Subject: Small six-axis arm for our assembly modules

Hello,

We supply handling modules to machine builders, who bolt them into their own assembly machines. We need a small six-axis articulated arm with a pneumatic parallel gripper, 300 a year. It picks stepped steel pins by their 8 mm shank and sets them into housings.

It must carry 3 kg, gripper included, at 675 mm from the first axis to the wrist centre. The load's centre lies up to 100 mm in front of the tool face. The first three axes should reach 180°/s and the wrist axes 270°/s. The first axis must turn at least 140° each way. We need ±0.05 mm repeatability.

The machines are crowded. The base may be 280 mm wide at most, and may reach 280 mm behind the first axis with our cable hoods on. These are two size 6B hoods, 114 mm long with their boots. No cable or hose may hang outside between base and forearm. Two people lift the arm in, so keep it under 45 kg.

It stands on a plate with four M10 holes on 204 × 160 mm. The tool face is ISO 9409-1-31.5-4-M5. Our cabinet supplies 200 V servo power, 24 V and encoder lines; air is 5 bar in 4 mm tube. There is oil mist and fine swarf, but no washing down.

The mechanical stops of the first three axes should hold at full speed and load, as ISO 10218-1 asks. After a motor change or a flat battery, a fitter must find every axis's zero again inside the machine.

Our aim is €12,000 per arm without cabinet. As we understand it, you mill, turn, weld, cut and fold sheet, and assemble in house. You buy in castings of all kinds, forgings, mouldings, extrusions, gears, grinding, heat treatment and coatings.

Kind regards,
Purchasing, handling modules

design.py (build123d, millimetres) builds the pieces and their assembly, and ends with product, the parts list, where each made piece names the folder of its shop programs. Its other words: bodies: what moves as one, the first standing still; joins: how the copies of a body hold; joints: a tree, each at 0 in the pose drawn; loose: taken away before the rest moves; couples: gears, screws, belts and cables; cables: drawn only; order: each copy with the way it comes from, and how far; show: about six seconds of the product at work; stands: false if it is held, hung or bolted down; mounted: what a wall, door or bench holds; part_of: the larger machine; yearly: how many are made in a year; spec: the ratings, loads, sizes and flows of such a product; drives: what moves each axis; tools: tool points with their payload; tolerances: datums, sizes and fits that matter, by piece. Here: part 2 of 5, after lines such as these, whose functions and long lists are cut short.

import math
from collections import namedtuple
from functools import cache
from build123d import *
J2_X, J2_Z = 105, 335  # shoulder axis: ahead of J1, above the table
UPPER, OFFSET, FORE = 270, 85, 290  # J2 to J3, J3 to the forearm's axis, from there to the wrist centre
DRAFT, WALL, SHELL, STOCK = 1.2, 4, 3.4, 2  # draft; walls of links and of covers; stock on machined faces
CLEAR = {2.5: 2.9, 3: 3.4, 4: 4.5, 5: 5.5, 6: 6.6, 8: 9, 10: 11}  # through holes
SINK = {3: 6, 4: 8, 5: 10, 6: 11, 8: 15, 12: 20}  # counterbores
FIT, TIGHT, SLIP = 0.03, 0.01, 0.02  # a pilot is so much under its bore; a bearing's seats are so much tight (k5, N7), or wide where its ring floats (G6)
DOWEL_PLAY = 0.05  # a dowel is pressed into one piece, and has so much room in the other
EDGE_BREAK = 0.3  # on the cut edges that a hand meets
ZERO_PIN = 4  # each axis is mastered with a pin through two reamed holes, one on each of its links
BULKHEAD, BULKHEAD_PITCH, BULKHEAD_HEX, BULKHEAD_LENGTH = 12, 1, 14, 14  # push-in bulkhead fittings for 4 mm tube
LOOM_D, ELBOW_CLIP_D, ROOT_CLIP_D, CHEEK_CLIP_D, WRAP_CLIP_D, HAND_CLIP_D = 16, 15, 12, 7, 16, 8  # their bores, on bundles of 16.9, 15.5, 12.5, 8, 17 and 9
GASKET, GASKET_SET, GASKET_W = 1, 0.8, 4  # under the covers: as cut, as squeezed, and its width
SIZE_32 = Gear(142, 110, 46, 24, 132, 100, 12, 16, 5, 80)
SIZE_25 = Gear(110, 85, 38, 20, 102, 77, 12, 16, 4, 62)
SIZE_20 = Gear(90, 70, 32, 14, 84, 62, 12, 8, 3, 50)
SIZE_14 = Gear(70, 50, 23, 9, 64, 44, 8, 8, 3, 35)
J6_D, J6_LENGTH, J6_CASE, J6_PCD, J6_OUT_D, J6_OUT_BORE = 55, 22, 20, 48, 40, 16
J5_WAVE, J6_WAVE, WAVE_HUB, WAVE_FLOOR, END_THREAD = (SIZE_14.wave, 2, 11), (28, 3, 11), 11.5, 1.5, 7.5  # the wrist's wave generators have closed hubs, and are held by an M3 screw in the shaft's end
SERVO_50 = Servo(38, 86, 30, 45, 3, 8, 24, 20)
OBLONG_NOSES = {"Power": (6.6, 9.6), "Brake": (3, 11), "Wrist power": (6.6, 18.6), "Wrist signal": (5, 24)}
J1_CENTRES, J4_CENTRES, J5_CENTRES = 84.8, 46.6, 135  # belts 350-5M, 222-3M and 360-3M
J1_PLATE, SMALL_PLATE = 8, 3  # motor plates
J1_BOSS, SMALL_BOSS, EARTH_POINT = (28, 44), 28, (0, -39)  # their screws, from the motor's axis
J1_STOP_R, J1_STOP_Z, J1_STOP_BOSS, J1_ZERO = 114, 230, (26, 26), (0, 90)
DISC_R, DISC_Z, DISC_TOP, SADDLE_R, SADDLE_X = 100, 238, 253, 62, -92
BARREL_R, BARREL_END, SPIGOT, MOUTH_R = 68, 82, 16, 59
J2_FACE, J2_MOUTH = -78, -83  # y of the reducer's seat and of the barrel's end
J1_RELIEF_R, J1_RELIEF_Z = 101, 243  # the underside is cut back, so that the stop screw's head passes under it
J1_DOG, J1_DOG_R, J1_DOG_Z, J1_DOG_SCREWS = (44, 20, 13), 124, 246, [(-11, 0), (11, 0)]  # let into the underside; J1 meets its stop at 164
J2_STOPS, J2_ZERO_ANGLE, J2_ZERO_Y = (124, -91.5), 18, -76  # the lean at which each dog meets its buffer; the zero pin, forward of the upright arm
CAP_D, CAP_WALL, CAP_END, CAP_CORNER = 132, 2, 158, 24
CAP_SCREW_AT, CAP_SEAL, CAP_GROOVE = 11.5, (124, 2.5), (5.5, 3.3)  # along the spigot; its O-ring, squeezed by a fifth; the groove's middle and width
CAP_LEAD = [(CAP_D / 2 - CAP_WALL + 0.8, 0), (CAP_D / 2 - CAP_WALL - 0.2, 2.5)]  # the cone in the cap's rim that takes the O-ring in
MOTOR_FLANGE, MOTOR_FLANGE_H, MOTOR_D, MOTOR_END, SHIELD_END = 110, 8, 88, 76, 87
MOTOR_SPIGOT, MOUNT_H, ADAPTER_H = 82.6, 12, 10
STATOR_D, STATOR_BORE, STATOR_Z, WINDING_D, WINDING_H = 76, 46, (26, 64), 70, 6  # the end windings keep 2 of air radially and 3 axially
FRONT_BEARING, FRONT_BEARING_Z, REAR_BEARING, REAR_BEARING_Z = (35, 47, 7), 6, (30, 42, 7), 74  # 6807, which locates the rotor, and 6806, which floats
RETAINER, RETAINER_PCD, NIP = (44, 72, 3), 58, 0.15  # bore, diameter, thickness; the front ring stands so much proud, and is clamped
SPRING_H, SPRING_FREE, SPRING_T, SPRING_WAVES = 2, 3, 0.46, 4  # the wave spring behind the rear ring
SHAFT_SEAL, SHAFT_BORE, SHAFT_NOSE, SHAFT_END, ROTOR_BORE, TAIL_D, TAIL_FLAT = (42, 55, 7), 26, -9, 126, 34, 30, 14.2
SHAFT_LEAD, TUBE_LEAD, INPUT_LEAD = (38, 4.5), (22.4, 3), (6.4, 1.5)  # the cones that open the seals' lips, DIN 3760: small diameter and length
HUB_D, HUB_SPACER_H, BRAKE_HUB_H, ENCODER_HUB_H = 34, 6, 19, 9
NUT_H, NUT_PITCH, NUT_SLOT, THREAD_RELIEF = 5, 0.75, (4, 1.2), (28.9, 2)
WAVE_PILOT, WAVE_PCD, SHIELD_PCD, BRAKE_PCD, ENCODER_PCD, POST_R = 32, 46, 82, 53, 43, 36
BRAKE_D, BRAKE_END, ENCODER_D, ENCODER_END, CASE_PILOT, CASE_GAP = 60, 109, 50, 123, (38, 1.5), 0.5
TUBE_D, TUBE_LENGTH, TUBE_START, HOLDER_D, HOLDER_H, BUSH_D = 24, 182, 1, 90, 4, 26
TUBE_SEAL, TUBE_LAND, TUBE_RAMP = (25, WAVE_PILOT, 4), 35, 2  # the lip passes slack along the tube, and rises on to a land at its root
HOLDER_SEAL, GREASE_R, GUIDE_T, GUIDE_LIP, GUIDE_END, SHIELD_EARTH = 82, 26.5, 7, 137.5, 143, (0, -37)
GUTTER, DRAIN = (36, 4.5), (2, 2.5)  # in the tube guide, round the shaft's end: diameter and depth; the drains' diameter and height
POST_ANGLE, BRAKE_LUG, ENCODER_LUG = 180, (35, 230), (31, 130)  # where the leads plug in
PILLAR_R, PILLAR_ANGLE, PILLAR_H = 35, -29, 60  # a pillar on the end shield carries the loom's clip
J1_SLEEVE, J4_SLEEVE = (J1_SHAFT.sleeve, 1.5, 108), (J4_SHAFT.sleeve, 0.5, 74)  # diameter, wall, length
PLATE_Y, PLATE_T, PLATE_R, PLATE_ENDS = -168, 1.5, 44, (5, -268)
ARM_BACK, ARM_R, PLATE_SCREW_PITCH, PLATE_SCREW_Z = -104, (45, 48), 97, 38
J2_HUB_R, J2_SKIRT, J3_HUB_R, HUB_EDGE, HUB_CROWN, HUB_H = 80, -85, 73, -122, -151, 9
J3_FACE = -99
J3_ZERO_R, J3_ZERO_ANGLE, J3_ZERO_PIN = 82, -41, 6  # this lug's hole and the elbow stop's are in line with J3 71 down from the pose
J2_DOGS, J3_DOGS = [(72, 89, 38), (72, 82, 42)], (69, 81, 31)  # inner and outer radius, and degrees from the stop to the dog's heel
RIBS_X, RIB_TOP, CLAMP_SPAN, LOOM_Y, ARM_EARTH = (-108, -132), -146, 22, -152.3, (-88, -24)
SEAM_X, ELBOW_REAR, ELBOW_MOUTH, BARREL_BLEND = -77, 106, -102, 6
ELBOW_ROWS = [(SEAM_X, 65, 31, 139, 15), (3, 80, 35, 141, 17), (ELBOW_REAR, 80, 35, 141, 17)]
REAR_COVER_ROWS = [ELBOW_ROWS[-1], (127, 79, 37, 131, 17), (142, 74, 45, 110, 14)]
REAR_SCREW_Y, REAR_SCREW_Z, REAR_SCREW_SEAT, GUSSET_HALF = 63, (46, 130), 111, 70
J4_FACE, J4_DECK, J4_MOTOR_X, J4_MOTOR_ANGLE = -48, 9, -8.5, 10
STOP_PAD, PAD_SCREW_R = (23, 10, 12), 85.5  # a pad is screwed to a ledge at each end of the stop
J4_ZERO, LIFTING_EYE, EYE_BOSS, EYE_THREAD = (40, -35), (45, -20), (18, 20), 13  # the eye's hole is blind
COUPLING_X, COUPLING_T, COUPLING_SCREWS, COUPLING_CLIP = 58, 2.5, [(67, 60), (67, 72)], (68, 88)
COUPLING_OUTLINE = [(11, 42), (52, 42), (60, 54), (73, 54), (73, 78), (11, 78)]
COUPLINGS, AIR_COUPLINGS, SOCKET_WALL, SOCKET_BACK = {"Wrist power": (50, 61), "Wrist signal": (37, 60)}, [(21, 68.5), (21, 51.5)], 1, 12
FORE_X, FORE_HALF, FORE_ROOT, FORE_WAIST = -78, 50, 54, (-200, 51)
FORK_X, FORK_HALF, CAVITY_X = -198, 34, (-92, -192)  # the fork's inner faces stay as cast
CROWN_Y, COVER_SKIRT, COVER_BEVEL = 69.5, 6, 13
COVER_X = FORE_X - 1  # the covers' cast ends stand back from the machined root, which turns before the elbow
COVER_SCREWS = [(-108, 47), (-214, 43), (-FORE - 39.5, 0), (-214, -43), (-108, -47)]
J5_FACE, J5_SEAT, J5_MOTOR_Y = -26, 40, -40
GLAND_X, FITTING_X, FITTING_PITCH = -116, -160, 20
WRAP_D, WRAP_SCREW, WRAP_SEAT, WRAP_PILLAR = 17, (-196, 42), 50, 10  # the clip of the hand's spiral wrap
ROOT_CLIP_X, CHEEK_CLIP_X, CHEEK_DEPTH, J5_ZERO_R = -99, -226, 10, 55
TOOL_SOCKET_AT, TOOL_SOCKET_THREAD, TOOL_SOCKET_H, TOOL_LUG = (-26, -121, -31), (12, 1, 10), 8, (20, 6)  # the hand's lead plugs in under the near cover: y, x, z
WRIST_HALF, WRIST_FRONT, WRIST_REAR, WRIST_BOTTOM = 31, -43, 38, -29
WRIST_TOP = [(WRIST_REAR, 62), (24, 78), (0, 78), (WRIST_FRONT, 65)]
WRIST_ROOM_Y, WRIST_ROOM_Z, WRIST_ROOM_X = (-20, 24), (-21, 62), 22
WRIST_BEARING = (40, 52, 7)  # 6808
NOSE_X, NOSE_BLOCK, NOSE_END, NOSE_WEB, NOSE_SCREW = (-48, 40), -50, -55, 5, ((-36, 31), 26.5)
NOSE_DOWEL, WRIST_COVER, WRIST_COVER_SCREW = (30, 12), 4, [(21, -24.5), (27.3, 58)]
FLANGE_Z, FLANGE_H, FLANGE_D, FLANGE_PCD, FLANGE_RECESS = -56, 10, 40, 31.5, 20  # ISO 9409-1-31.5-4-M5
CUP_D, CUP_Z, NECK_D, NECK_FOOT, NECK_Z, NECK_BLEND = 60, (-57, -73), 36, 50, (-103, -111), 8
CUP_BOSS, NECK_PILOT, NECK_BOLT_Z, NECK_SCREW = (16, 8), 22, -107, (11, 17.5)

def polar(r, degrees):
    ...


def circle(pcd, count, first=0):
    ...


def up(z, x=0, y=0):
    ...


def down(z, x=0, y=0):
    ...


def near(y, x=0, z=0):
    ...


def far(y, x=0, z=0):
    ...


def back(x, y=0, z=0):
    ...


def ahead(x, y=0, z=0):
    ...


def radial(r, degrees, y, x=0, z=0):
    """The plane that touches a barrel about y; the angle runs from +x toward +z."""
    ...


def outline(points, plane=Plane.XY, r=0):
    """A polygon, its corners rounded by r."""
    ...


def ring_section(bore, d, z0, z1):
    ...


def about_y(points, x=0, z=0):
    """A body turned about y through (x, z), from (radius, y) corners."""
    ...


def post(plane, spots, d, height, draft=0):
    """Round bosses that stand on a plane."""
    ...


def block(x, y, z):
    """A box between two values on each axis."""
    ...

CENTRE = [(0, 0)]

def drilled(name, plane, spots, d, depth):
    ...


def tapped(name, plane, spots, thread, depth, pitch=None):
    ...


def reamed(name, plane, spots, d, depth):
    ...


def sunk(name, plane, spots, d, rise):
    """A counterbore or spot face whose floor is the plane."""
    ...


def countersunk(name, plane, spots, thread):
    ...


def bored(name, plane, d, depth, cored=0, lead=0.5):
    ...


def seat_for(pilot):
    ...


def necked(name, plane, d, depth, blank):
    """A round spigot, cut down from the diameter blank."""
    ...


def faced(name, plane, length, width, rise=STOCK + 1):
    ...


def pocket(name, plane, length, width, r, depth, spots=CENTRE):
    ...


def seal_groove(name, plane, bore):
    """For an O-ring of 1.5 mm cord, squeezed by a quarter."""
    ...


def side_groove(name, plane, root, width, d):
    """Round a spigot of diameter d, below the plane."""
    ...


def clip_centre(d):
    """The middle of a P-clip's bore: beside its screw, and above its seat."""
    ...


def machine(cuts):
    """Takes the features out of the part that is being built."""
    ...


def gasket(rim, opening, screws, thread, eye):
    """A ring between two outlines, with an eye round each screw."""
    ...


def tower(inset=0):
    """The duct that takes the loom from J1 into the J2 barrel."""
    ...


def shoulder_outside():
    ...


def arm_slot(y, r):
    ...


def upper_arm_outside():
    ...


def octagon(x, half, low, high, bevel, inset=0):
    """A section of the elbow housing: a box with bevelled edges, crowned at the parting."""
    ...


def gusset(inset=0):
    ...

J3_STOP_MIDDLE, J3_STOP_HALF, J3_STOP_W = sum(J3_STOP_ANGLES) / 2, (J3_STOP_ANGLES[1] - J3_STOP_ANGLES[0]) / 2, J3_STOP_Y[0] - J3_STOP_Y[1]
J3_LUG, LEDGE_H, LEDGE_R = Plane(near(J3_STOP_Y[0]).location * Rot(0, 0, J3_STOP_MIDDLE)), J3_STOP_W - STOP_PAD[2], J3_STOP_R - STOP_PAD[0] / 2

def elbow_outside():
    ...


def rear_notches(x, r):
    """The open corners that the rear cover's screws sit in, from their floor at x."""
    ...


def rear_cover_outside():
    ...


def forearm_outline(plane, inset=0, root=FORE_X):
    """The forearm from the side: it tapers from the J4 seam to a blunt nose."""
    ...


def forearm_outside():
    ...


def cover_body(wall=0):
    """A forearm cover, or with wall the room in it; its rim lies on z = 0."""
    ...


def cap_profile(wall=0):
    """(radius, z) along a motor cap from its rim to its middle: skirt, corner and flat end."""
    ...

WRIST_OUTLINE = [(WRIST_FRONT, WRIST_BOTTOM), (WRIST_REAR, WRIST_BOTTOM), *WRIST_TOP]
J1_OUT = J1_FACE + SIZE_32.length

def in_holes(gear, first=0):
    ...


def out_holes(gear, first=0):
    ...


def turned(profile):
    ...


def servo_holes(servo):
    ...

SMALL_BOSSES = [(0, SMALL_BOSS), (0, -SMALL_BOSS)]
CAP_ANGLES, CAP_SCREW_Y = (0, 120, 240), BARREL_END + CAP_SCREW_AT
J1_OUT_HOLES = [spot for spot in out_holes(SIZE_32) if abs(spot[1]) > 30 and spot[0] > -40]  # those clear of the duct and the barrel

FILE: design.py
J1_SCREW_Z, SLEEVE_TOP = J1_OUT + 7, J1_OUT + 8
J1_DOG_HOLES = [(x - J1_DOG_R, y) for x, y in J1_DOG_SCREWS]


def barrel_room(mouth, seat, x=0, z=0):
    """The core of a barrel: the room round the motor, its flange at seat, and a print at each end."""
    r, inner = BARREL_R - 5.5, seat + MOUNT_H + 1.5
    bore, pilot, end = MOTOR_D / 2 - 1.5, MOTOR_FLANGE / 2 - STOCK, BARREL_END + SPIGOT + 35
    return about_y([(0, mouth - 30), (pilot, mouth - 30), (pilot, seat - STOCK), (bore, seat - STOCK), (bore, inner), (r - 3, inner), (r, inner + 3),
                    (r, BARREL_END - 12), (MOUTH_R, BARREL_END - 6), (MOUTH_R, end), (0, end)], x, z)


def barrel_cuts(mouth, seat, x=0, z=0):
    end = BARREL_END + SPIGOT
    return [
        necked("barrel end", near(mouth - STOCK - 1, x, z), 2 * 50, STOCK + 1, 2 * BARREL_R + 1),
        bored("drive pilot", near(mouth, x, z), seat_for(MOTOR_FLANGE), seat - mouth, MOTOR_FLANGE - 2 * STOCK),
        bored("motor bore", near(seat, x, z), MOTOR_D + 1, MOUNT_H + 2, MOTOR_D - 3, 0),
        drilled("drive screws", near(seat, x, z), in_holes(SIZE_32), CLEAR[5], MOUNT_H + 1),
        necked("cap end", far(end + STOCK + 1, x, z), 2 * MOUTH_R - 4, STOCK + 1, 2 * BARREL_R + 1),
        necked("cap spigot", far(end, x, z), CAP_D - 2 * CAP_WALL - 0.6, SPIGOT, 2 * BARREL_R + 1),
        side_groove("cap's O-ring", far(BARREL_END + CAP_GROOVE[0] + CAP_GROOVE[1] / 2, x, z), CAP_SEAL[0], CAP_GROOVE[1], CAP_D),
        sunk("drive screw seats", far(seat + MOUNT_H, x, z), in_holes(SIZE_32), 14, 2),
        *[tapped("cap", radial(CAP_D / 2 - CAP_WALL, angle, CAP_SCREW_Y, x, z), CENTRE, 3, 6) for angle in CAP_ANGLES],
    ]


@cache
def shoulder_room():
    with BuildPart() as room:
        add(barrel_room(J2_MOUTH, J2_FACE + MOTOR_FLANGE_H, -J2_X, J2_Z))
        add(post(up(DISC_TOP - 3), [(SADDLE_X, 0)], 2 * (SADDLE_R - WALL - 0.5), J2_Z - DISC_TOP))
        add(tower(WALL))
        add(post(up(DISC_TOP - 4), J1_DOG_HOLES, 16, 8, 3), mode=Mode.SUBTRACT)
    return room.part


SHOULDER_CUTS = [
    faced("underside", down(DISC_Z, -27), 262, 2 * DISC_R + 6, 5),
    bored("J1 pilot", down(DISC_Z), seat_for(SIZE_32.outer), J1_OUT - DISC_Z),
    necked("way of the stop screw", down(DISC_Z), 2 * J1_RELIEF_R, J1_RELIEF_Z - DISC_Z, 2 * (SADDLE_R - SADDLE_X) + 4),
    pocket("dog's seat", down(J1_RELIEF_Z, -J1_DOG_R), J1_DOG[0] + 0.1, J1_DOG[1] + 0.1, 4.5, J1_DOG_Z - J1_RELIEF_Z),
    seal_groove("J1 O-ring", down(J1_OUT), 100),
    bored("sleeve seat", down(J1_OUT), J1_SLEEVE[0] + 0.06, SLEEVE_TOP - J1_OUT),
    bored("loom way", down(SLEEVE_TOP), J1_SLEEVE[0] - 2 * J1_SLEEVE[1], 3, 0, 0),
    drilled("J1 screws", down(J1_OUT), J1_OUT_HOLES, CLEAR[5], 8),
    reamed("J1 zero pin", down(DISC_Z), [(J1_ZERO[0], -J1_ZERO[1])], ZERO_PIN, DISC_TOP - DISC_Z + 2),
    tapped("J1 dog", down(J1_DOG_Z), J1_DOG_HOLES, 6, 13),
    sunk("J1 screw heads", up(J1_SCREW_Z), J1_OUT_HOLES, SINK[5], 8),
    *barrel_cuts(J2_MOUTH, J2_FACE + MOTOR_FLANGE_H, -J2_X, J2_Z),
    reamed("J2 zero pin", radial(BARREL_R, 90 + J2_ZERO_ANGLE, J2_ZERO_Y, -J2_X, J2_Z), CENTRE, ZERO_PIN, 8),
]


def make_shoulder():
    with BuildPart() as shoulder:
        add(shoulder_outside())
        add(shoulder_room(), mode=Mode.SUBTRACT)
        machine(SHOULDER_CUTS)
    return shoulder.part


J1_DOG_SEAT = 6.4
J1_DOG_CUTS = [sunk("heads", down(J1_DOG_SEAT), J1_DOG_SCREWS, SINK[6], J1_DOG_SEAT), drilled("screws", down(J1_DOG_SEAT), J1_DOG_SCREWS, CLEAR[6], J1_DOG[2] - J1_DOG_SEAT + 1)]


def j1_dog_outline():
    with BuildSketch() as plan:
        RectangleRounded(*J1_DOG[:2], 5)
    return plan.sketch


def make_j1_dog():
    with BuildPart() as j1_dog:
        extrude(j1_dog_outline(), amount=J1_DOG[2])
        machine(J1_DOG_CUTS)
    return j1_dog.part


CAP_GAP = 0.4
CAP_SEATS = [Plane((*polar(CAP_D / 2, -angle), CAP_SCREW_AT - CAP_GAP), (0, 0, 1), (*polar(1, -angle), 0)) for angle in CAP_ANGLES]
CAP_CUTS = [drilled("screw", seat, CENTRE, CLEAR[3] + 0.2, 3) for seat in CAP_SEATS]


def make_motor_cap():
    with BuildPart() as cap:
        with BuildSketch(Plane.XZ):
            with BuildLine():
                for wall in (0, CAP_WALL):
                    rim, skirt, end, middle = cap_profile(wall)
                    Line(rim, skirt)
                    TangentArc(skirt, end, tangent=(0, 1))
                    Line(end, middle)
                Line(cap_profile()[0], rim)
                Line(cap_profile()[3], middle)
            make_face()
        revolve(axis=Axis.Z)
        revolve(turned((CAP_LEAD, None)), Axis.Z, mode=Mode.SUBTRACT)
        machine(CAP_CUTS)
    return cap.part


# ================================================================ the hollow-shaft motor of J2 and J3
def stepped(*steps, lead=0.5, inside=False):
    """A turned outline from (diameter, from, to) steps, with a lead-in on every edge that stands out."""
    points, way = [], 1 if inside else -1
    for k, (d, z0, z1) in enumerate(steps):
        for other, z, inward in ((k - 1, z0, 1), (k + 1, z1, -1)):
            drop = (steps[other][0] - d) * way / 2 if 0 <= other < len(steps) else 2
            edge = (d / 2 + way * lead if drop > lead + 0.3 else steps[other][0] / 2, z)
            points += [edge, (d / 2, z + inward * lead)][::inward] if drop > 0 else [(d / 2, z)]
    return list(dict.fromkeys(points))


FRONT_BEARING_END, REAR_BEARING_END = FRONT_BEARING_Z + FRONT_BEARING[2], REAR_BEARING_Z + REAR_BEARING[2]
MOTOR_HOUSING = (
    stepped((MOTOR_SPIGOT - FIT, -3, 0), (MOTOR_FLANGE - FIT, 0, MOTOR_FLANGE_H), (MOTOR_D, MOTOR_FLANGE_H, MOTOR_END)),
    stepped((SHAFT_SEAL[1], -3, 4), (RETAINER[0], 4, FRONT_BEARING_Z), (FRONT_BEARING[1] - TIGHT, FRONT_BEARING_Z, FRONT_BEARING_END - NIP), (WINDING_D + 4, FRONT_BEARING_END - NIP, STATOR_Z[0]),
            (STATOR_D, STATOR_Z[0], MOTOR_END), inside=True))
SHIELD_HOLES, BRAKE_HOLES, ENCODER_HOLES, GUIDE_HOLES, WAVE_HOLES = circle(SHIELD_PCD, 4, 45), circle(BRAKE_PCD, 3), circle(ENCODER_PCD, 2, 90), circle(ENCODER_PCD, 2), circle(WAVE_PCD, 6)
RETAINER_HOLES = circle(RETAINER_PCD, 4)  # blind, from the motor's side: the wall to the grease room stays whole
MOTOR_HOUSING_CUTS = [drilled("drive screws", down(0), in_holes(SIZE_32), CLEAR[5], MOTOR_FLANGE_H + 1), seal_groove("O-ring", down(0), 86),
                      tapped("retainer", up(FRONT_BEARING_END - NIP), RETAINER_HOLES, 3, 6),
                      tapped("end shield", up(MOTOR_END), SHIELD_HOLES, 3, 10.5)]


def make_motor_housing():
    with BuildPart() as housing:
        revolve(turned(MOTOR_HOUSING), Axis.Z)
        machine(MOTOR_HOUSING_CUTS)
    return housing.part


RETAINER_CUTS = [drilled("screws", up(RETAINER[2]), RETAINER_HOLES, CLEAR[3], RETAINER[2] + 1), countersunk("heads", up(RETAINER[2]), RETAINER_HOLES, 3)]


def retainer_flat():
    with BuildSketch() as flat:
        Circle(RETAINER[1] / 2)
        Circle(RETAINER[0] / 2, mode=Mode.SUBTRACT)
    return flat.sketch


def make_bearing_retainer():
    with BuildPart() as retainer:
        extrude(retainer_flat(), amount=RETAINER[2])
        machine(RETAINER_CUTS)
    return retainer.part


SPRING_SEAT, STATOR_POST, PILLAR = REAR_BEARING_END + SPRING_H, polar(POST_R, POST_ANGLE), polar(PILLAR_R, PILLAR_ANGLE)
END_SHIELD = (stepped((STATOR_D - 0.08, MOTOR_END - 3, MOTOR_END), (MOTOR_D, MOTOR_END, SHIELD_END)),
              stepped((REAR_BEARING[1] + SLIP, MOTOR_END - 3, SPRING_SEAT), (CASE_PILOT[0], SPRING_SEAT, SHIELD_END), inside=True))
END_SHIELD_CUTS = [drilled("screws", up(SHIELD_END), SHIELD_HOLES, CLEAR[3], SHIELD_END - MOTOR_END + 1), tapped("brake", up(SHIELD_END), BRAKE_HOLES, 3, 7.5),
                   pocket("stator's socket", up(SHIELD_END), 12, 15, 3, SHIELD_END - MOTOR_END + 3.5, [STATOR_POST]), tapped("earth and pillar", up(SHIELD_END), [SHIELD_EARTH, PILLAR], 4, 7.5)]


def make_end_shield():
    with BuildPart() as shield:
        revolve(turned(END_SHIELD), Axis.Z)
        machine(END_SHIELD_CUTS)
    return shield.part


BRAKE_HUB_Z = REAR_BEARING_END + HUB_SPACER_H
HUB_SPACERS_Z, ENCODER_HUB_Z = (REAR_BEARING_END, BRAKE_HUB_Z + BRAKE_HUB_H), BRAKE_HUB_Z + BRAKE_HUB_H + HUB_SPACER_H
NUT_Z = ENCODER_HUB_Z + ENCODER_HUB_H
WAVE_SPIGOT, SEAL_LAND = (WAVE_PILOT - FIT, SHAFT_NOSE - 3, SHAFT_NOSE), (SHAFT_SEAL[0], SHAFT_NOSE + 5, FRONT_BEARING_Z - SHAFT_LEAD[1])
FRONT_JOURNAL, REAR_JOURNAL = (FRONT_BEARING[0] + TIGHT, FRONT_BEARING_Z, FRONT_BEARING_END - 0.2), (REAR_BEARING[0] + TIGHT, REAR_BEARING_Z, REAR_BEARING_END - 0.2)
ROTOR_SHAFT = (
    [*stepped(WAVE_SPIGOT, (WAVE_PCD + 8, SHAFT_NOSE, SEAL_LAND[1]), SEAL_LAND, lead=0.4)[:-2], (SEAL_LAND[0] / 2, SEAL_LAND[2]), (SHAFT_LEAD[0] / 2, FRONT_BEARING_Z), (FRONT_JOURNAL[0] / 2, FRONT_BEARING_Z),
     *stepped(FRONT_JOURNAL, (ROTOR_BORE - FIT, FRONT_JOURNAL[2], REAR_BEARING_Z), REAR_JOURNAL, (TAIL_D - FIT, REAR_JOURNAL[2], SHAFT_END), lead=0.4)[2:]],
    stepped((SHAFT_BORE, SHAFT_NOSE - 3, SHAFT_END), lead=0.4, inside=True))
ROTOR_SHAFT_CUTS = [tapped("wave generator", down(SHAFT_NOSE), WAVE_HOLES, 3, 6),
                    faced("flat for the brake and the encoder", Plane((TAIL_FLAT, 0, (BRAKE_HUB_Z + SHAFT_END) / 2), (0, 0, 1), (1, 0, 0)), SHAFT_END - BRAKE_HUB_Z + 3, 16, 1)]


def make_rotor_shaft():
    with BuildPart() as shaft:
        revolve(turned(ROTOR_SHAFT), Axis.Z)
        revolve(ring_section(THREAD_RELIEF[0], HUB_D, NUT_Z - THREAD_RELIEF[1], NUT_Z), Axis.Z, mode=Mode.SUBTRACT)
        machine(ROTOR_SHAFT_CUTS)
    return shaft.part


HUB_SPACER = (stepped((HUB_D - 0.4, 0, HUB_SPACER_H), lead=0.2), stepped((TAIL_D + 0.05, 0, HUB_SPACER_H), lead=0.3, inside=True))
RING_NUT = (stepped((HUB_D, 0, NUT_H), lead=0.2), [(TAIL_D / 2, 0), (TAIL_D / 2, NUT_H)])
RING_NUT_CUTS = [faced("driver's slot", up(NUT_H - NUT_SLOT[1]), HUB_D + 2, *NUT_SLOT)]


def make_hub_spacer():
    with BuildPart() as spacer:
        revolve(turned(HUB_SPACER), Axis.Z)
    return spacer.part


def make_ring_nut():
    with BuildPart() as nut:
        revolve(turned(RING_NUT), Axis.Z)
        machine(RING_NUT_CUTS)
    return nut.part


ADAPTER_RECESS = 3.3  # deeper than the motor's spigot is long, so that only the flange bears
ADAPTER = (stepped((MOTOR_FLANGE - FIT, -ADAPTER_H - 3, 0)),
           stepped((SIZE_25.spline, -ADAPTER_H - 3, -ADAPTER_H), (SIZE_25.wave + 3, -ADAPTER_H, -ADAPTER_RECESS), (MOTOR_SPIGOT, -ADAPTER_RECESS, 0), inside=True))
ADAPTER_SEAT = -7.2
ADAPTER_CUTS = [tapped("drive screws", up(0), in_holes(SIZE_32), 5, ADAPTER_H + 5), sunk("heads", up(ADAPTER_SEAT), in_holes(SIZE_25), 7.5, -ADAPTER_SEAT),
                drilled("reducer screws", up(ADAPTER_SEAT), in_holes(SIZE_25), CLEAR[4], 3.5)]


def make_adapter_ring():
    with BuildPart() as ring:
        revolve(turned(ADAPTER), Axis.Z)
        machine(ADAPTER_CUTS)
    return ring.part


TUBE_HOLDER = (stepped((HOLDER_D - 2 * FIT, -HOLDER_H, 0), (TUBE_D + 10, 0, 18)),
               stepped((BUSH_D, -HOLDER_H, TUBE_START), (TUBE_SEAL[0] - FIT, TUBE_START, 18), lead=0.4, inside=True))
GREASE_IN, GREASE_OUT = (0, GREASE_R), (0, -GREASE_R)  # J2 and J3 are greased from under the side plate
TUBE_HOLDER_CUTS = [seal_groove("O-ring", up(0), HOLDER_SEAL), tapped("grease nipple", up(0), [GREASE_IN], 6, HOLDER_H + 2), tapped("relief screw", up(0), [GREASE_OUT], 5, HOLDER_H + 2)]


def make_tube_holder():
    with BuildPart() as holder:
        revolve(turned(TUBE_HOLDER), Axis.Z)
        machine(TUBE_HOLDER_CUTS)
    return holder.part


GUTTER_END = ENCODER_END + GUTTER[1]
TUBE_GUIDE = (stepped((ENCODER_D, ENCODER_END, ENCODER_END + GUIDE_T), (TUBE_D + 10, ENCODER_END + GUIDE_T, GUIDE_END)),
              [(GUTTER[0] / 2, ENCODER_END), (GUTTER[0] / 2, GUTTER_END), (TUBE_D / 2 + 0.6, GUTTER_END), (TUBE_D / 2 + 0.1, GUTTER_END + 0.5), (TUBE_D / 2 + 0.1, GUIDE_LIP),
               (TUBE_D / 2 - 0.7, GUIDE_LIP), (TUBE_D / 2 - 1.2, GUIDE_LIP + 0.5), (TUBE_D / 2 - 1.2, GUIDE_LIP + 2), (TUBE_D / 2 + 2, GUIDE_END)])
TUBE_GUIDE_CUTS = [drilled("screws", up(ENCODER_END + GUIDE_T), GUIDE_HOLES, 3.8, GUIDE_T + 1),
                   *[drilled("drain", side(way * ENCODER_D / 2, 0, ENCODER_END + DRAIN[1]), CENTRE, DRAIN[0], 8) for side, way in ((near, -1), (far, 1))]]


def make_tube_guide():
    """Caps the cable tube's free end with a bell mouth, and keeps it off the rotor shaft; it goes on when the tube is in, and centres itself on it.
    Oil that passes the tube's seal is flung into its gutter, and drains clear of encoder and brake."""
    with BuildPart() as guide:
        revolve(turned(TUBE_GUIDE), Axis.Z)
        machine(TUBE_GUIDE_CUTS)
    return guide.part


# ================================================================ upper arm
J2_OUT, J3_OUT = J2_FACE - SIZE_32.length, J3_FACE - SIZE_25.length
J3_WELL, LOOM_PAD = J3_OUT + 4, (22, 12, 4)  # the loom lies in two rows, 8 high, between pads that stand 6.5 apart
PLATE_SCREWS = [(-UPPER / 2 + (k - 1.5) * PLATE_SCREW_PITCH, side * PLATE_SCREW_Z) for side in (1, -1) for k in range(4)]
CLAMP_SCREWS = [(x, side * CLAMP_SPAN) for x in RIBS_X for side in (1, -1)]
J3_JACKING = near(HUB_CROWN + 5, -UPPER - SIZE_25.out_pcd / 2)

@cache
def arm_channel():
    """The cable channel under the side plate, with its ribs and bosses."""
    floor = ARM_BACK - WALL
    with BuildPart() as channel:
        loft([arm_slot(floor, 36.5), arm_slot(floor - 3, 39.5), arm_slot(PLATE_Y - 2 * STOCK, ARM_R[0] - 4)], ruled=True)
        add(about_y([(0, ARM_BACK), (78, ARM_BACK), (77, J2_OUT - 3), (71, J2_OUT - HUB_H), (0, J2_OUT - HUB_H)]), mode=Mode.SUBTRACT)
        add(about_y([(0, ARM_BACK), (73, ARM_BACK), (72, -124), (58, J3_OUT - HUB_H), (0, J3_OUT - HUB_H)], -UPPER), mode=Mode.SUBTRACT)
        add(post(near(ARM_BACK), PLATE_SCREWS, 13, 70, 1.5), mode=Mode.SUBTRACT)
        add(post(near(ARM_BACK), [*CLAMP_SCREWS, ARM_EARTH], 13, ARM_BACK - RIB_TOP + STOCK, 2), mode=Mode.SUBTRACT)
        for x in RIBS_X:
            extrude(outline([(x - 4, ARM_BACK), (x + 4, ARM_BACK), (x + 3, RIB_TOP - STOCK), (x - 3, RIB_TOP - STOCK)]), amount=46, both=True, mode=Mode.SUBTRACT)
    return channel.part


@cache
def arm_pockets():
    """Where the two reducers go."""
    r = SIZE_32.outer / 2 - STOCK
    return [about_y([(0, J2_SKIRT + 1), (r + 0.5, J2_SKIRT + 1), (r - 0.5, J2_OUT + 5), (r - 3.5, J2_OUT + STOCK), (0, J2_OUT + STOCK)]),
            about_y([(0, ARM_BACK + 1), (68, ARM_BACK + 1), (67.5, -121), (65, -126), (60, -131.5), (53, -132), (52.5, J3_OUT + STOCK), (0, J3_OUT + STOCK)], -UPPER)]


def hub_cuts(gear, x, mouth, face, first):
    return [bored("reducer pilot", far(mouth, x), seat_for(gear.outer), mouth - face),
            bored("tube holder", far(face, x), HOLDER_D, HOLDER_H),
            bored("loom way", far(face - HOLDER_H, x), 2 * GREASE_R + 13, HUB_H - HOLDER_H + 1, 0, 0),
            drilled("hub screws", far(face, x), out_holes(gear, first), CLEAR[gear.screw], 6),
            sunk("hub screw heads", near(face - 5, x), out_holes(gear, first), SINK[gear.screw] - 0.5, face - 5 - PLATE_Y)]


UPPER_ARM_CUTS = [
    faced("plate seat", near(PLATE_Y, sum(PLATE_ENDS) / 2), 370, 96),
    tapped("side plate", near(PLATE_Y), PLATE_SCREWS, 4, 9),
    pocket("clamp seats", near(RIB_TOP - STOCK - 1), 18, 2 * CLAMP_SPAN + 16, 6, STOCK + 1, [(x, 0) for x in RIBS_X]),
    pocket("pad seats", near(RIB_TOP), 18, LOOM_PAD[0] + 1, 4, LOOM_PAD[2] - 1, [(x, 0) for x in RIBS_X]),
    sunk("earth seat", near(RIB_TOP), [ARM_EARTH], 14, STOCK + 1),
    tapped("clamps and earth", near(RIB_TOP), [*CLAMP_SCREWS, ARM_EARTH], 4, 9),
    *hub_cuts(SIZE_32, 0, J2_SKIRT, J2_OUT, 0),
    bored("J3 well", far(J3_WELL + 6, -UPPER), SIZE_25.outer + 10, 6, 0, 0),
    *hub_cuts(SIZE_25, -UPPER, J3_WELL, J3_OUT, 15),
    sunk("jacking screw's head", J3_JACKING, CENTRE, 7.5, 20),
    tapped("jacking hole", J3_JACKING, CENTRE, 5, 11),
    reamed("J2 zero pin", radial(J2_DOGS[0][1], 180 + J2_ZERO_ANGLE, J2_ZERO_Y), CENTRE, ZERO_PIN, J2_DOGS[0][1] - J2_DOGS[0][0]),
    reamed("J3 zero pin", far(ARM_BACK, -UPPER), [polar(J3_ZERO_R, -J3_ZERO_ANGLE)], J3_ZERO_PIN, 15),
]


def make_upper_arm():
    with BuildPart() as arm:
        add(upper_arm_outside())
        add([arm_channel(), *arm_pockets()], mode=Mode.SUBTRACT)
        machine(UPPER_ARM_CUTS)
    return arm.part


def side_plate_flat():
    with BuildSketch() as flat:
        with Locations((sum(PLATE_ENDS) / 2, 0)):
            SlotCenterToCenter(PLATE_ENDS[0] - PLATE_ENDS[1], 2 * PLATE_R + 1)
        with Locations(*PLATE_SCREWS):
            Circle(CLEAR[4] / 2, mode=Mode.SUBTRACT)
    return flat.sketch


def make_side_plate():
    with BuildPart() as plate:
        extrude(side_plate_flat(), amount=PLATE_T)
        chamfer(plate.faces().sort_by(Axis.Z)[-1].outer_wire().edges(), EDGE_BREAK)
    return plate.part


def make_side_gasket():
    rim, opening = [near(0).to_local_coords(arm_slot(0, PLATE_R + 0.5 - inset).face()) for inset in (0, GASKET_W)]
    return gasket(rim, opening, PLATE_SCREWS, 4, 11)


CLAMP_T, CLAMP_W, CLAMP_H, CLAMP_HALF, CLAMP_FOOT, CLAMP_BEND = 1, 10, 11.5, 12, 27, 1


def make_loom_clamp():
    with BuildPart() as clamp:
        x, t = CLAMP_HALF, CLAMP_T
        half = [(CLAMP_FOOT, 0), (x, 0), (x, CLAMP_H)]
        over = [(CLAMP_FOOT, t), (x + t, t), (x + t, CLAMP_H + t)]
        with BuildSketch(Plane.XZ) as section:
            Polygon(*over, *[(-u, v) for u, v in over[::-1]], *[(-u, v) for u, v in half], *half[::-1], align=None)
            for (u, v), r in ((half[1], CLAMP_BEND + t), (half[2], CLAMP_BEND), (over[1], CLAMP_BEND), (over[2], CLAMP_BEND + t)):
                fillet([corner for corner in section.vertices() if abs(abs(corner.X) - u) + abs(corner.Y - v) < 0.01], r)
        extrude(amount=CLAMP_W / 2, both=True)
        with Locations((CLAMP_SPAN, 0), (-CLAMP_SPAN, 0)):
            Hole(CLEAR[4] / 2)
    return clamp.part


def make_loom_pad():
    with BuildPart() as pad:
        with BuildSketch():
            RectangleRounded(*LOOM_PAD[:2], 2)
        extrude(amount=LOOM_PAD[2])
    return pad.part


# ================================================================ elbow
J3_SEAT = J3_FACE + ADAPTER_H + MOTOR_FLANGE_H
J4_MOTOR = Plane((J4_MOTOR_X, -polar(J4_CENTRES, J4_MOTOR_ANGLE)[0], OFFSET + polar(J4_CENTRES, J4_MOTOR_ANGLE)[1]), (0, *polar(1, 180 - J4_MOTOR_ANGLE)), (-1, 0, 0))
J4_POSTS = [tuple(J4_MOTOR.from_local_coords(spot))[1:] for spot in SMALL_BOSSES]
REAR_SCREWS = [(side * REAR_SCREW_Y, z) for z in REAR_SCREW_Z for side in (1, -1)]
LEDGES = [Plane(J3_LUG.location * Rot(0, 0, side * J3_STOP_HALF) * Pos(LEDGE_R, side * STOP_PAD[1] / 2, LEDGE_H)) for side in (1, -1)]
PAD_SCREW = [(PAD_SCREW_R - LEDGE_R, 0)]
EYE_SEAT = up(ELBOW_ROWS[-1][3], *LIFTING_EYE)  # over the centre of gravity, with the upper arm upright and the forearm level


@cache
def elbow_room():
    """The elbow housing's core, with its prints."""
    (nose, narrow, *_), (crease, half, low, high, bevel), _ = ELBOW_ROWS
    deck, wall = J4_FACE + J4_DECK + 1.5, WALL + 0.5
    with BuildPart() as room:
        start = narrow + (half - narrow) * (deck - nose + 6) / (crease - nose + 6)
        loft([octagon(deck, start, low, high - 1, bevel, wall), octagon(crease, half, low, high, bevel, wall), octagon(ELBOW_REAR + 35, half, low, high, bevel, wall)], ruled=True)
        add(gusset(wall))
        add(post(near(J3_SEAT + MOUNT_H + 1.5), CENTRE, 2 * BARREL_R - 10, 20), mode=Mode.SUBTRACT)
        add(barrel_room(ELBOW_MOUTH, J3_SEAT))
        add(post(back(deck - 2), J4_POSTS, 14, J4_MOTOR_X - SMALL_PLATE + STOCK - deck + 2, 1), mode=Mode.SUBTRACT)
        add(post(ahead(ELBOW_REAR + STOCK + 2), [(y, -z) for y, z in REAR_SCREWS], 12, 20), mode=Mode.SUBTRACT)
        add(post(EYE_SEAT.offset(-EYE_BOSS[1]), CENTRE, *EYE_BOSS), mode=Mode.SUBTRACT)
        for x, spots in ((COUPLING_X + STOCK, COUPLING_SCREWS), (ELBOW_REAR + STOCK + 2, [COUPLING_CLIP])):
            add(post(back(x - 16), spots, 12.5, 16), mode=Mode.SUBTRACT)
            add(block((x - 16, x - 2 * STOCK - 1), (spots[0][0], half), (spots[0][1] - 5, spots[-1][1] + 5)), mode=Mode.SUBTRACT)  # their web to the wall
        add(post(ahead(deck + 2, 0, OFFSET), CENTRE, 50, 20))
        add(post(ahead(J4_FACE - STOCK, 0, OFFSET), CENTRE, SIZE_20.spline - 2 * STOCK, 20))
        add(post(ahead(-62, 0, OFFSET), CENTRE, SIZE_20.outer - 1, 45))
    return room.part


ELBOW_CUTS = [
    *barrel_cuts(ELBOW_MOUTH, J3_SEAT),
    *[tapped("stop pad", ledge, PAD_SCREW, 3, LEDGE_H + 1.5) for ledge in LEDGES],
    reamed("J3 zero pin", J3_LUG.offset(J3_STOP_W), [polar(J3_ZERO_R, 10.5)], J3_ZERO_PIN, 6),
    tapped("lifting eye", EYE_SEAT.offset(1), CENTRE, 8, EYE_THREAD + 1),
    faced("nose", ahead(SEAM_X, 0, OFFSET), 136, 114, 4),
    bored("J4 well", ahead(SEAM_X, 0, OFFSET), SIZE_20.outer + 3, -60 - SEAM_X, SIZE_20.outer - 1),
    bored("J4 pilot", ahead(-60, 0, OFFSET), SIZE_20.spline, 60 + J4_FACE, SIZE_20.spline - 2 * STOCK),
    bored("J4 input", ahead(J4_FACE, 0, OFFSET), 54, J4_DECK + 2, 50, 0),
    drilled("J4 screws", ahead(J4_FACE, 0, OFFSET), in_holes(SIZE_20, 22.5), CLEAR[3], J4_DECK + 1),
    reamed("J4 zero pin", ahead(SEAM_X, 0, OFFSET), [(J4_ZERO[0], -J4_ZERO[1])], ZERO_PIN, 8),
    faced("cover seat", back(ELBOW_REAR, 0, 88), 166, 112, 4),
    tapped("rear cover", back(ELBOW_REAR), REAR_SCREWS, 4, 11),
    tapped("loom clip", back(ELBOW_REAR), [COUPLING_CLIP], 4, 8),
    sunk("coupling plate's seats", back(COUPLING_X), COUPLING_SCREWS, 15, STOCK + 1),
    tapped("coupling plate", back(COUPLING_X), COUPLING_SCREWS, 4, 9),
    sunk("J4 screw seats", back(J4_FACE + J4_DECK, 0, OFFSET), in_holes(SIZE_20, 22.5), 12, 2),
    sunk("motor posts", back(J4_MOTOR_X - SMALL_PLATE), J4_POSTS, 14, STOCK + 1),
    tapped("motor plate", back(J4_MOTOR_X - SMALL_PLATE), J4_POSTS, 4, 11),
]


def make_elbow_housing():
    with BuildPart() as elbow:
        add(elbow_outside())
        add(elbow_room(), mode=Mode.SUBTRACT)
        machine(ELBOW_CUTS)
    return elbow.part


@cache
def rear_cover_room():
    (x, half, low, high, bevel), middle, (end, *last) = REAR_COVER_ROWS
    with BuildPart() as room:
        loft([octagon(x - STOCK - 1, half, low, high, bevel, SHELL + 0.4), octagon(middle[0] - 2, *middle[1:], SHELL + 0.4), octagon(end - SHELL, *last, 2)], ruled=True)
        add(rear_notches(x - 2 * STOCK, 6.5 + SHELL), mode=Mode.SUBTRACT)
    return room.part


REAR_COVER_CUTS = [faced("rim", ahead(ELBOW_REAR + GASKET_SET, 0, 88), 166, 112, 4), drilled("screws", ahead(ELBOW_REAR), [(y, -z) for y, z in REAR_SCREWS], CLEAR[4], 8),
                   sunk("heads", back(REAR_SCREW_SEAT), REAR_SCREWS, 8, 2)]


def make_rear_cover():
    with BuildPart() as cover:
        add(rear_cover_outside())
        add(rear_cover_room(), mode=Mode.SUBTRACT)
        machine(REAR_COVER_CUTS)
    return cover.part


def make_rear_gasket():
    rim, opening = [back(ELBOW_REAR).to_local_coords(octagon(*ELBOW_ROWS[-1], inset).face()) for inset in (0, GASKET_W)]
    return gasket(rim, opening, REAR_SCREWS, 4, 13)


def socket_outline(kind):
    return [size + 2 * SOCKET_WALL for size in OBLONG_NOSES[kind]]


SOCKET_EAR = (4, 1.6)  # the width of a socket's two snap arms, and how far they stand out
COUPLING_PLATE_CUTS = [tapped("air unions", up(COUPLING_T), AIR_COUPLINGS, BULKHEAD, COUPLING_T + 2, BULKHEAD_PITCH)]


def coupling_plate_flat():
    with BuildSketch() as flat:
        add(outline(COUPLING_OUTLINE, r=3))
        for kind, spot in COUPLINGS.items():
            width, length = socket_outline(kind)
            with Locations(spot):
                Rectangle(width + 0.3, length + 2 * SOCKET_EAR[1] + 0.2, mode=Mode.SUBTRACT)
        with Locations(*COUPLING_SCREWS):
            Circle(CLEAR[4] / 2, mode=Mode.SUBTRACT)
    return flat.sketch


def make_coupling_plate():
    with BuildPart() as plate:
        extrude(coupling_plate_flat(), amount=COUPLING_T)
        machine(COUPLING_PLATE_CUTS)
    return plate.part


STOP_PAD_CUTS = [drilled("screw", up(STOP_PAD[2]), PAD_SCREW, CLEAR[3], STOP_PAD[2] + 1)]


def stop_pad_flat():
    with BuildSketch() as flat:
        RectangleRounded(*STOP_PAD[:2], 1.5)
    return flat.sketch


def make_stop_pad():
    with BuildPart() as pad:
        extrude(stop_pad_flat(), amount=STOP_PAD[2])
        machine(STOP_PAD_CUTS)
    return pad.part


# ================================================================ forearm
J4_OUT, J5_MOTOR_X = J4_FACE - SIZE_20.length, J5_CENTRES - FORE
FITTINGS = [(FITTING_X, side * FITTING_PITCH) for side in (1, 0, -1)]  # the near one is a spare
ROOT_CLIP = near(clip_centre(ROOT_CLIP_D)[1], ROOT_CLIP_X, -clip_centre(ROOT_CLIP_D)[0])
CHEEK_CLIP = far(FORE_HALF - CHEEK_DEPTH, CHEEK_CLIP_X, -clip_centre(CHEEK_CLIP_D)[0])
GLAND_Z, FITTING_Z, J4_SLEEVE_END = 51.4, 50.3, J4_OUT - 9
TOOL_SOCKET = near(*TOOL_SOCKET_AT)


@cache
def forearm_room():
    """The core through the forearm, from one side window to the other."""
    root, front = CAVITY_X
    with BuildPart() as room:
        extrude(outline([(root, 47.5), (front, 45), (front, -45), (root, -47.5)], Plane.XZ, 8), amount=FORE_HALF + 28, both=True)
        for side in (1, -1):
            add(post(near(side * (FORE_HALF - 5) + 9), [spot for spot in COVER_SCREWS if spot[0] > front], 11, 18), mode=Mode.SUBTRACT)
            extrude(outline([(J5_MOTOR_X + x, side * z) for x, z in ((-8, 22), (8, 22), (14, 52), (-14, 52))], near(J5_MOTOR_Y + 10), 3), amount=10 + STOCK, mode=Mode.SUBTRACT)
        extrude(outline([(9, 6), (-7, 6), (-7, -6), (9, -6)], ROOT_CLIP, 2), amount=-8, mode=Mode.SUBTRACT)  # the lug for the loom's clip
        half, thick = TOOL_LUG[0] / 2, TOOL_LUG[1] + STOCK
        extrude(outline([(half, half), (-half, half), (-half, -3 * half), (half, -3 * half)], TOOL_SOCKET.offset(STOCK), 8), amount=-thick, mode=Mode.SUBTRACT)  # and that for the hand's socket
    return room.part


def cheek_cuts(side, way):
    return [faced("cover seat", side(way * FORE_HALF, -205), 264, 114, 3.5),
            bored("J5 pilot", side(way * FORE_HALF, -FORE), SIZE_14.outer, FORE_HALF - J5_SEAT),
            bored("J5 opening", side(way * J5_SEAT, -FORE), 54, J5_SEAT - FORK_HALF + 2, 0, 0),
            tapped("J5 screws", side(way * J5_SEAT, -FORE), out_holes(SIZE_14, 22.5), 3, 10),
            pocket("cheek", side(way * FORE_HALF, -224), 52, 70, 10, CHEEK_DEPTH),
            tapped("cover", side(way * FORE_HALF), COVER_SCREWS, 4, 10.5)]


FOREARM_CUTS = [
    *cheek_cuts(near, -1),
    pocket("motor ledges", near(J5_MOTOR_Y - STOCK - 1, J5_MOTOR_X), 44, 2 * SMALL_BOSS + 20, 8, STOCK + 1),
    tapped("motor plate", near(J5_MOTOR_Y, J5_MOTOR_X), SMALL_BOSSES, 4, 12),
    reamed("J5 zero pin", near(CHEEK_DEPTH - FORE_HALF, J5_ZERO_R - FORE), CENTRE, ZERO_PIN, 8),
    tapped("root clip", ROOT_CLIP, CENTRE, 4, 10),
    sunk("socket's seat", TOOL_SOCKET, CENTRE, 18, STOCK + 1),
    tapped("hand's socket", TOOL_SOCKET, CENTRE, TOOL_SOCKET_THREAD[0], TOOL_LUG[1] + 2, TOOL_SOCKET_THREAD[1]),
    tapped("cheek clip", CHEEK_CLIP, CENTRE, 4, 8),
    *cheek_cuts(far, 1),
    faced("root", back(FORE_X), 106, 114, 3.5),
    bored("J4 pilot", back(FORE_X), SIZE_20.outer, FORE_X - J4_OUT),
    seal_groove("J4 O-ring", back(J4_OUT), 60),
    bored("sleeve seat", back(J4_OUT), J4_SLEEVE[0] + 0.06, J4_OUT - J4_SLEEVE_END),
    bored("loom way", back(J4_SLEEVE_END), J4_SLEEVE[0] - 2 * J4_SLEEVE[1], 4, 0, 0),
    tapped("J4 screws", back(J4_OUT), out_holes(SIZE_20, 15), 3, 7.5),
    reamed("J4 zero pin", back(FORE_X), [J4_ZERO], ZERO_PIN, FORE_X - CAVITY_X[0] + 1),
    sunk("gland seat", up(GLAND_Z), [(GLAND_X, 0)], 19, 3.5),
    tapped("gland", up(GLAND_Z), [(GLAND_X, 0)], 12, 8, 1.5),
    sunk("fitting seats", up(FITTING_Z), FITTINGS, 18, 3.5),
    tapped("air fittings", up(FITTING_Z), FITTINGS, BULKHEAD, 8, BULKHEAD_PITCH),
    sunk("wrap's seat", up(WRAP_SEAT), [WRAP_SCREW], 10, 3.5),
    tapped("wrap's clip", up(WRAP_SEAT), [WRAP_SCREW], 4, 7.5),
]


def make_forearm():
    with BuildPart() as forearm:
        add(forearm_outside())
        add(forearm_room(), mode=Mode.SUBTRACT)
        machine(FOREARM_CUTS)
    return forearm.part


COVER_SEAT = 7


@cache
def cover_room():
    with BuildPart() as room:
        add(cover_body(SHELL))
        for d, height in ((13, 13), (9, 24)):
            add(post(down(CROWN_Y - FORE_HALF), COVER_SCREWS, d, height, 1.5), mode=Mode.SUBTRACT)
    return room.part


FOREARM_COVER_CUTS = [faced("rim", down(GASKET_SET, -205), 264, 114, 4), bored("room for the input cover", down(0, -FORE), SIZE_14.outer + 2, 5, 0, 0),
                      drilled("screws", down(0), COVER_SCREWS, CLEAR[4], COVER_SEAT + 1), sunk("heads", up(COVER_SEAT), COVER_SCREWS, SINK[4], 13)]


def make_forearm_cover():
    with BuildPart() as cover:
        add(cover_body())
        add(cover_room(), mode=Mode.SUBTRACT)
        machine(FOREARM_COVER_CUTS)
    return cover.part


def make_forearm_gasket():
    return gasket(forearm_outline(Plane.XY, 0, COVER_X), forearm_outline(Plane.XY, GASKET_W, COVER_X - GASKET_W), COVER_SCREWS, 4, 8)


# The J5 input and the far side's axle, along z from the outer face of the ring that is screwed to the cheek
INPUT_BEARING, INPUT_BEARING_Z = (8, 19, 6), (-11.5, -3.5)  # two 698-2RS, spread by the shaft's collar
INPUT_SEAL, INPUT_SEAL_Z, INPUT_ENDS = (8, 15, 3), 3, (-18.2, 15.5)  # a lip seal between them and the belt
INPUT_LAND = (INPUT_SEAL[0] - FIT, INPUT_BEARING_Z[1] + INPUT_BEARING[2], INPUT_ENDS[1] - INPUT_LEAD[1])
INPUT_FACE = INPUT_SEAL_Z + INPUT_SEAL[2]
INPUT_JOURNALS = [(INPUT_BEARING[0] + 0.8 * TIGHT, z, z + INPUT_BEARING[2]) for z in INPUT_BEARING_Z]
INPUT_COVER = (stepped((INPUT_BEARING[1] + 6, INPUT_BEARING_Z[0], -2), (SIZE_14.wave + 0.2 - FIT, -2, 0), (SIZE_14.outer - FIT, 0, 5), (INPUT_BEARING[1] + 6, 5, INPUT_FACE)),
               stepped((INPUT_BEARING[1] + FIT, INPUT_BEARING_Z[0], INPUT_JOURNALS[1][2]), (INPUT_SEAL[1] - 2, INPUT_JOURNALS[1][2], INPUT_SEAL_Z), (INPUT_SEAL[1], INPUT_SEAL_Z, INPUT_FACE), lead=0.3, inside=True))
INPUT_SEAT = 1.9
INPUT_COVER_CUTS = [sunk("heads", up(INPUT_SEAT), out_holes(SIZE_14, 22.5), 7, 5 - INPUT_SEAT), drilled("screws", up(INPUT_SEAT), out_holes(SIZE_14, 22.5), CLEAR[3], 3)]


def make_input_cover():
    with BuildPart() as cover:
        revolve(turned(INPUT_COVER), Axis.Z)
        machine(INPUT_COVER_CUTS)
    return cover.part


INPUT_SHAFT = ([*stepped((8 - FIT, INPUT_ENDS[0], INPUT_BEARING_Z[0]), INPUT_JOURNALS[0], (10.5, INPUT_JOURNALS[0][2], INPUT_BEARING_Z[1]), INPUT_JOURNALS[1], INPUT_LAND, lead=0.3)[:-2],
                (INPUT_LAND[0] / 2, INPUT_LAND[2]), (INPUT_LEAD[0] / 2, INPUT_ENDS[1])], None)
SHAFT_FLAT = 3.5
INPUT_SHAFT_CUTS = [faced("flat", Plane((SHAFT_FLAT, 0, z), (0, 0, 1), (1, 0, 0)), 12, 10, 1) for z in (INPUT_BEARING_Z[0] - 6, INPUT_FACE + 8)] + [tapped("end screw", down(INPUT_ENDS[0]), CENTRE, 3, END_THREAD)]


def make_input_shaft():
    with BuildPart() as shaft:
        revolve(turned(INPUT_SHAFT), Axis.Z)
        machine(INPUT_SHAFT_CUTS)
    return shaft.part


J5_RING = J5_SEAT + SIZE_14.ring
AXLE_TIP, AXLE_SEAT, AXLE_BORE = WRIST_ROOM_Y[1] - J5_RING, -3.2, 34
AXLE_PLAY = 0.4  # the flange is free in its cheek: the wrist's bearing centres the axle, and then the screws lock it
STUB_AXLE = (stepped((WRIST_BEARING[0] + TIGHT, AXLE_TIP, AXLE_TIP + WRIST_BEARING[2]), (43, AXLE_TIP + WRIST_BEARING[2], -SIZE_14.ring), (SIZE_14.outer - AXLE_PLAY, -SIZE_14.ring, 0)),
             stepped((AXLE_BORE, AXLE_TIP, 0), lead=1.2, inside=True))
STUB_AXLE_CUTS = [sunk("heads", up(AXLE_SEAT), out_holes(SIZE_14, 22.5), 7, -AXLE_SEAT), drilled("screws", up(AXLE_SEAT), out_holes(SIZE_14, 22.5), CLEAR[3], 7)]


def make_stub_axle():
    with BuildPart() as axle:
        revolve(turned(STUB_AXLE), Axis.Z)
        machine(STUB_AXLE_CUTS)
    return axle.part


# ================================================================ wrist
NOSE_SCREWS = [(x, side * NOSE_SCREW[1]) for x in NOSE_SCREW[0] for side in (1, -1)]
NOSE_DOWELS = [(NOSE_DOWEL[0], side * NOSE_DOWEL[1]) for side in (1, -1)]
WRIST_COVER_SCREWS = [(side * y, z) for y, z in WRIST_COVER_SCREW for side in (1, -1)]
J5_SCREW_Y, WRIST_ROOM = WRIST_ROOM_Y[0] - 3.2, (WRIST_ROOM_Y[1] - WRIST_ROOM_Y[0], WRIST_ROOM_Z[1] - WRIST_ROOM_Z[0], 8.5)
WRIST_CUTS = [
    bored("J5 pilot", near(-WRIST_HALF), SIZE_14.spline, WRIST_HALF + J5_FACE),
    drilled("J5 screws", near(J5_FACE), in_holes(SIZE_14, 22.5), CLEAR[3], 4),
    reamed("J5 zero pin", near(-WRIST_HALF, 0, J5_ZERO_R), CENTRE, ZERO_PIN, 7),
    pocket("motor room", ahead(WRIST_FRONT, sum(WRIST_ROOM_Y) / 2, sum(WRIST_ROOM_Z) / 2), *WRIST_ROOM, WRIST_ROOM_X - WRIST_FRONT),
    tapped("cover", ahead(WRIST_FRONT), [(y, -z) for y, z in WRIST_COVER_SCREWS], 3, 7.5),
    pocket("motor window", down(WRIST_BOTTOM, -4, sum(WRIST_ROOM_Y) / 2), 2 * WRIST_ROOM_X + 8, WRIST_ROOM_Y[1] - WRIST_ROOM_Y[0], 4.5, 17),
    tapped("nose", down(WRIST_BOTTOM), NOSE_SCREWS, 4, 10.5),
    reamed("nose dowels", down(WRIST_BOTTOM), NOSE_DOWELS, 3 + DOWEL_PLAY, 6),
    bored("bearing seat", far(WRIST_HALF), WRIST_BEARING[1] + SLIP, WRIST_BEARING[2] + 2),
    sunk("J5 screw heads", far(J5_SCREW_Y), in_holes(SIZE_14, 22.5), SINK[3], WRIST_HALF - J5_SCREW_Y),
]
WRIST_CORNER = 3


def wrist_outline():
    with BuildSketch(Plane.XZ) as side:
        Polygon(*WRIST_OUTLINE, align=None)
        fillet([corner for corner in side.vertices() if corner.Y > 0 and corner.X > WRIST_FRONT], 2 * WRIST_CORNER)
    return side.sketch


def make_wrist_body():
    with BuildPart() as wrist:
        extrude(wrist_outline(), amount=WRIST_HALF, both=True)
        machine(WRIST_CUTS)
    return wrist.part


WRIST_COVER_Z, WRIST_BOSS = (WRIST_BOTTOM + 0.5, WRIST_TOP[-1][1] - 0.5), (36, 2, 10)  # the boss: diameter, height, z
WRIST_COVER_CUTS = [necked("face round the boss", up(WRIST_COVER + WRIST_BOSS[1], 0, WRIST_BOSS[2]), WRIST_BOSS[0], WRIST_BOSS[1], 130), drilled("screws", up(WRIST_COVER), WRIST_COVER_SCREWS, CLEAR[3], 5)]


def wrist_cover_outline():
    with BuildSketch() as plate:
        with Locations((0, sum(WRIST_COVER_Z) / 2)):
            RectangleRounded(2 * WRIST_HALF, WRIST_COVER_Z[1] - WRIST_COVER_Z[0], WRIST_CORNER)
    return plate.sketch


def make_wrist_cover():
    with BuildPart() as cover:
        extrude(wrist_cover_outline(), amount=WRIST_COVER + WRIST_BOSS[1])
        machine(WRIST_COVER_CUTS)
    return cover.part


def make_wrist_gasket():
    with BuildSketch(up(0, -sum(WRIST_ROOM_Y) / 2, sum(WRIST_ROOM_Z) / 2)) as opening:
        RectangleRounded(*WRIST_ROOM)
    return gasket(wrist_cover_outline(), opening.sketch, WRIST_COVER_SCREWS, 3, 7)


J6_FACE = WRIST_BOTTOM - NOSE_WEB
J6_HOLES = circle(J6_PCD, 6)
NOSE_CUTS = [
    necked("round end", down(NOSE_END), CUP_D + 2, NOSE_BLOCK - NOSE_END, 116),
    bored("J6 pilot", down(NOSE_END), J6_D, J6_FACE - NOSE_END),
    bored("motor pilot", down(J6_FACE), SERVO_50.pilot, NOSE_WEB + 0.5, 0, 0),
    tapped("reducer and motor", down(J6_FACE), J6_HOLES + servo_holes(SERVO_50), 3, NOSE_WEB + 1.5),
    drilled("screws", down(NOSE_BLOCK), NOSE_SCREWS, CLEAR[4], WRIST_BOTTOM - NOSE_BLOCK + 1),
    reamed("dowels", up(WRIST_BOTTOM), NOSE_DOWELS, 3, 5),
    reamed("J6 zero pin", back(NOSE_X[1], 0, NOSE_BLOCK + 6), CENTRE, ZERO_PIN, 7),  # a fork with two pins joins it to the tool cup's hole
]


def nose_outline():
    with BuildSketch(up(NOSE_END, sum(NOSE_X) / 2)) as plate:
        RectangleRounded(NOSE_X[1] - NOSE_X[0], 2 * WRIST_HALF + 1, 4)
    return plate.sketch


def make_wrist_nose():
    with BuildPart() as nose:
        extrude(nose_outline(), amount=WRIST_BOTTOM - NOSE_END)
        machine(NOSE_CUTS)
    return nose.part


# ================================================================ tool flange and gripper mount
FLANGE_FACE = FLANGE_Z - FLANGE_H
FLANGE_HOLES, FLANGE_PIN, FLANGE_SCREWS, FLANGE_SEAT = circle(FLANGE_PCD, 4, 45), [(FLANGE_PCD / 2, 0)], circle(30, 4)[1:], FLANGE_FACE + 4.2
TOOL_FLANGE = (stepped((FLANGE_D - 0.02, FLANGE_FACE, FLANGE_Z), (J6_OUT_BORE - FIT, FLANGE_Z, FLANGE_Z + 1.5), lead=0.4),  # ISO 9409-1: 40 h8, 20 H7 x 6
               [(FLANGE_RECESS / 2 + 0.4, FLANGE_FACE), (FLANGE_RECESS / 2, FLANGE_FACE + 0.4), (FLANGE_RECESS / 2, FLANGE_FACE + 6), (0, FLANGE_FACE + 6), (0, FLANGE_Z + 1.5)])
TOOL_FLANGE_CUTS = [tapped("tool", down(FLANGE_FACE), FLANGE_HOLES, 5, FLANGE_H + 2), reamed("pin", down(FLANGE_FACE), FLANGE_PIN, 5, FLANGE_H + 1),
                    sunk("heads", down(FLANGE_SEAT), FLANGE_SCREWS, 7.5, FLANGE_SEAT - FLANGE_FACE), drilled("screws", down(FLANGE_SEAT), FLANGE_SCREWS, CLEAR[4], 7),
                    sunk("room for the wave generator's screw", up(FLANGE_Z - 1), CENTRE, WAVE_HUB + 1.5, 2.5)]


def make_tool_flange():
    with BuildPart() as flange:
        revolve(turned(TOOL_FLANGE), Axis.Z)
        machine(TOOL_FLANGE_CUTS)
    return flange.part


# One M8 bolt draws the neck's shoulder against the cup; the cup's boss centres it and a dowel clocks it
CUP_TIP, CUP_SEAT, NECK_DOWEL = CUP_Z[1] - CUP_BOSS[1], CUP_Z[1] + 3, [(-13, 0)]
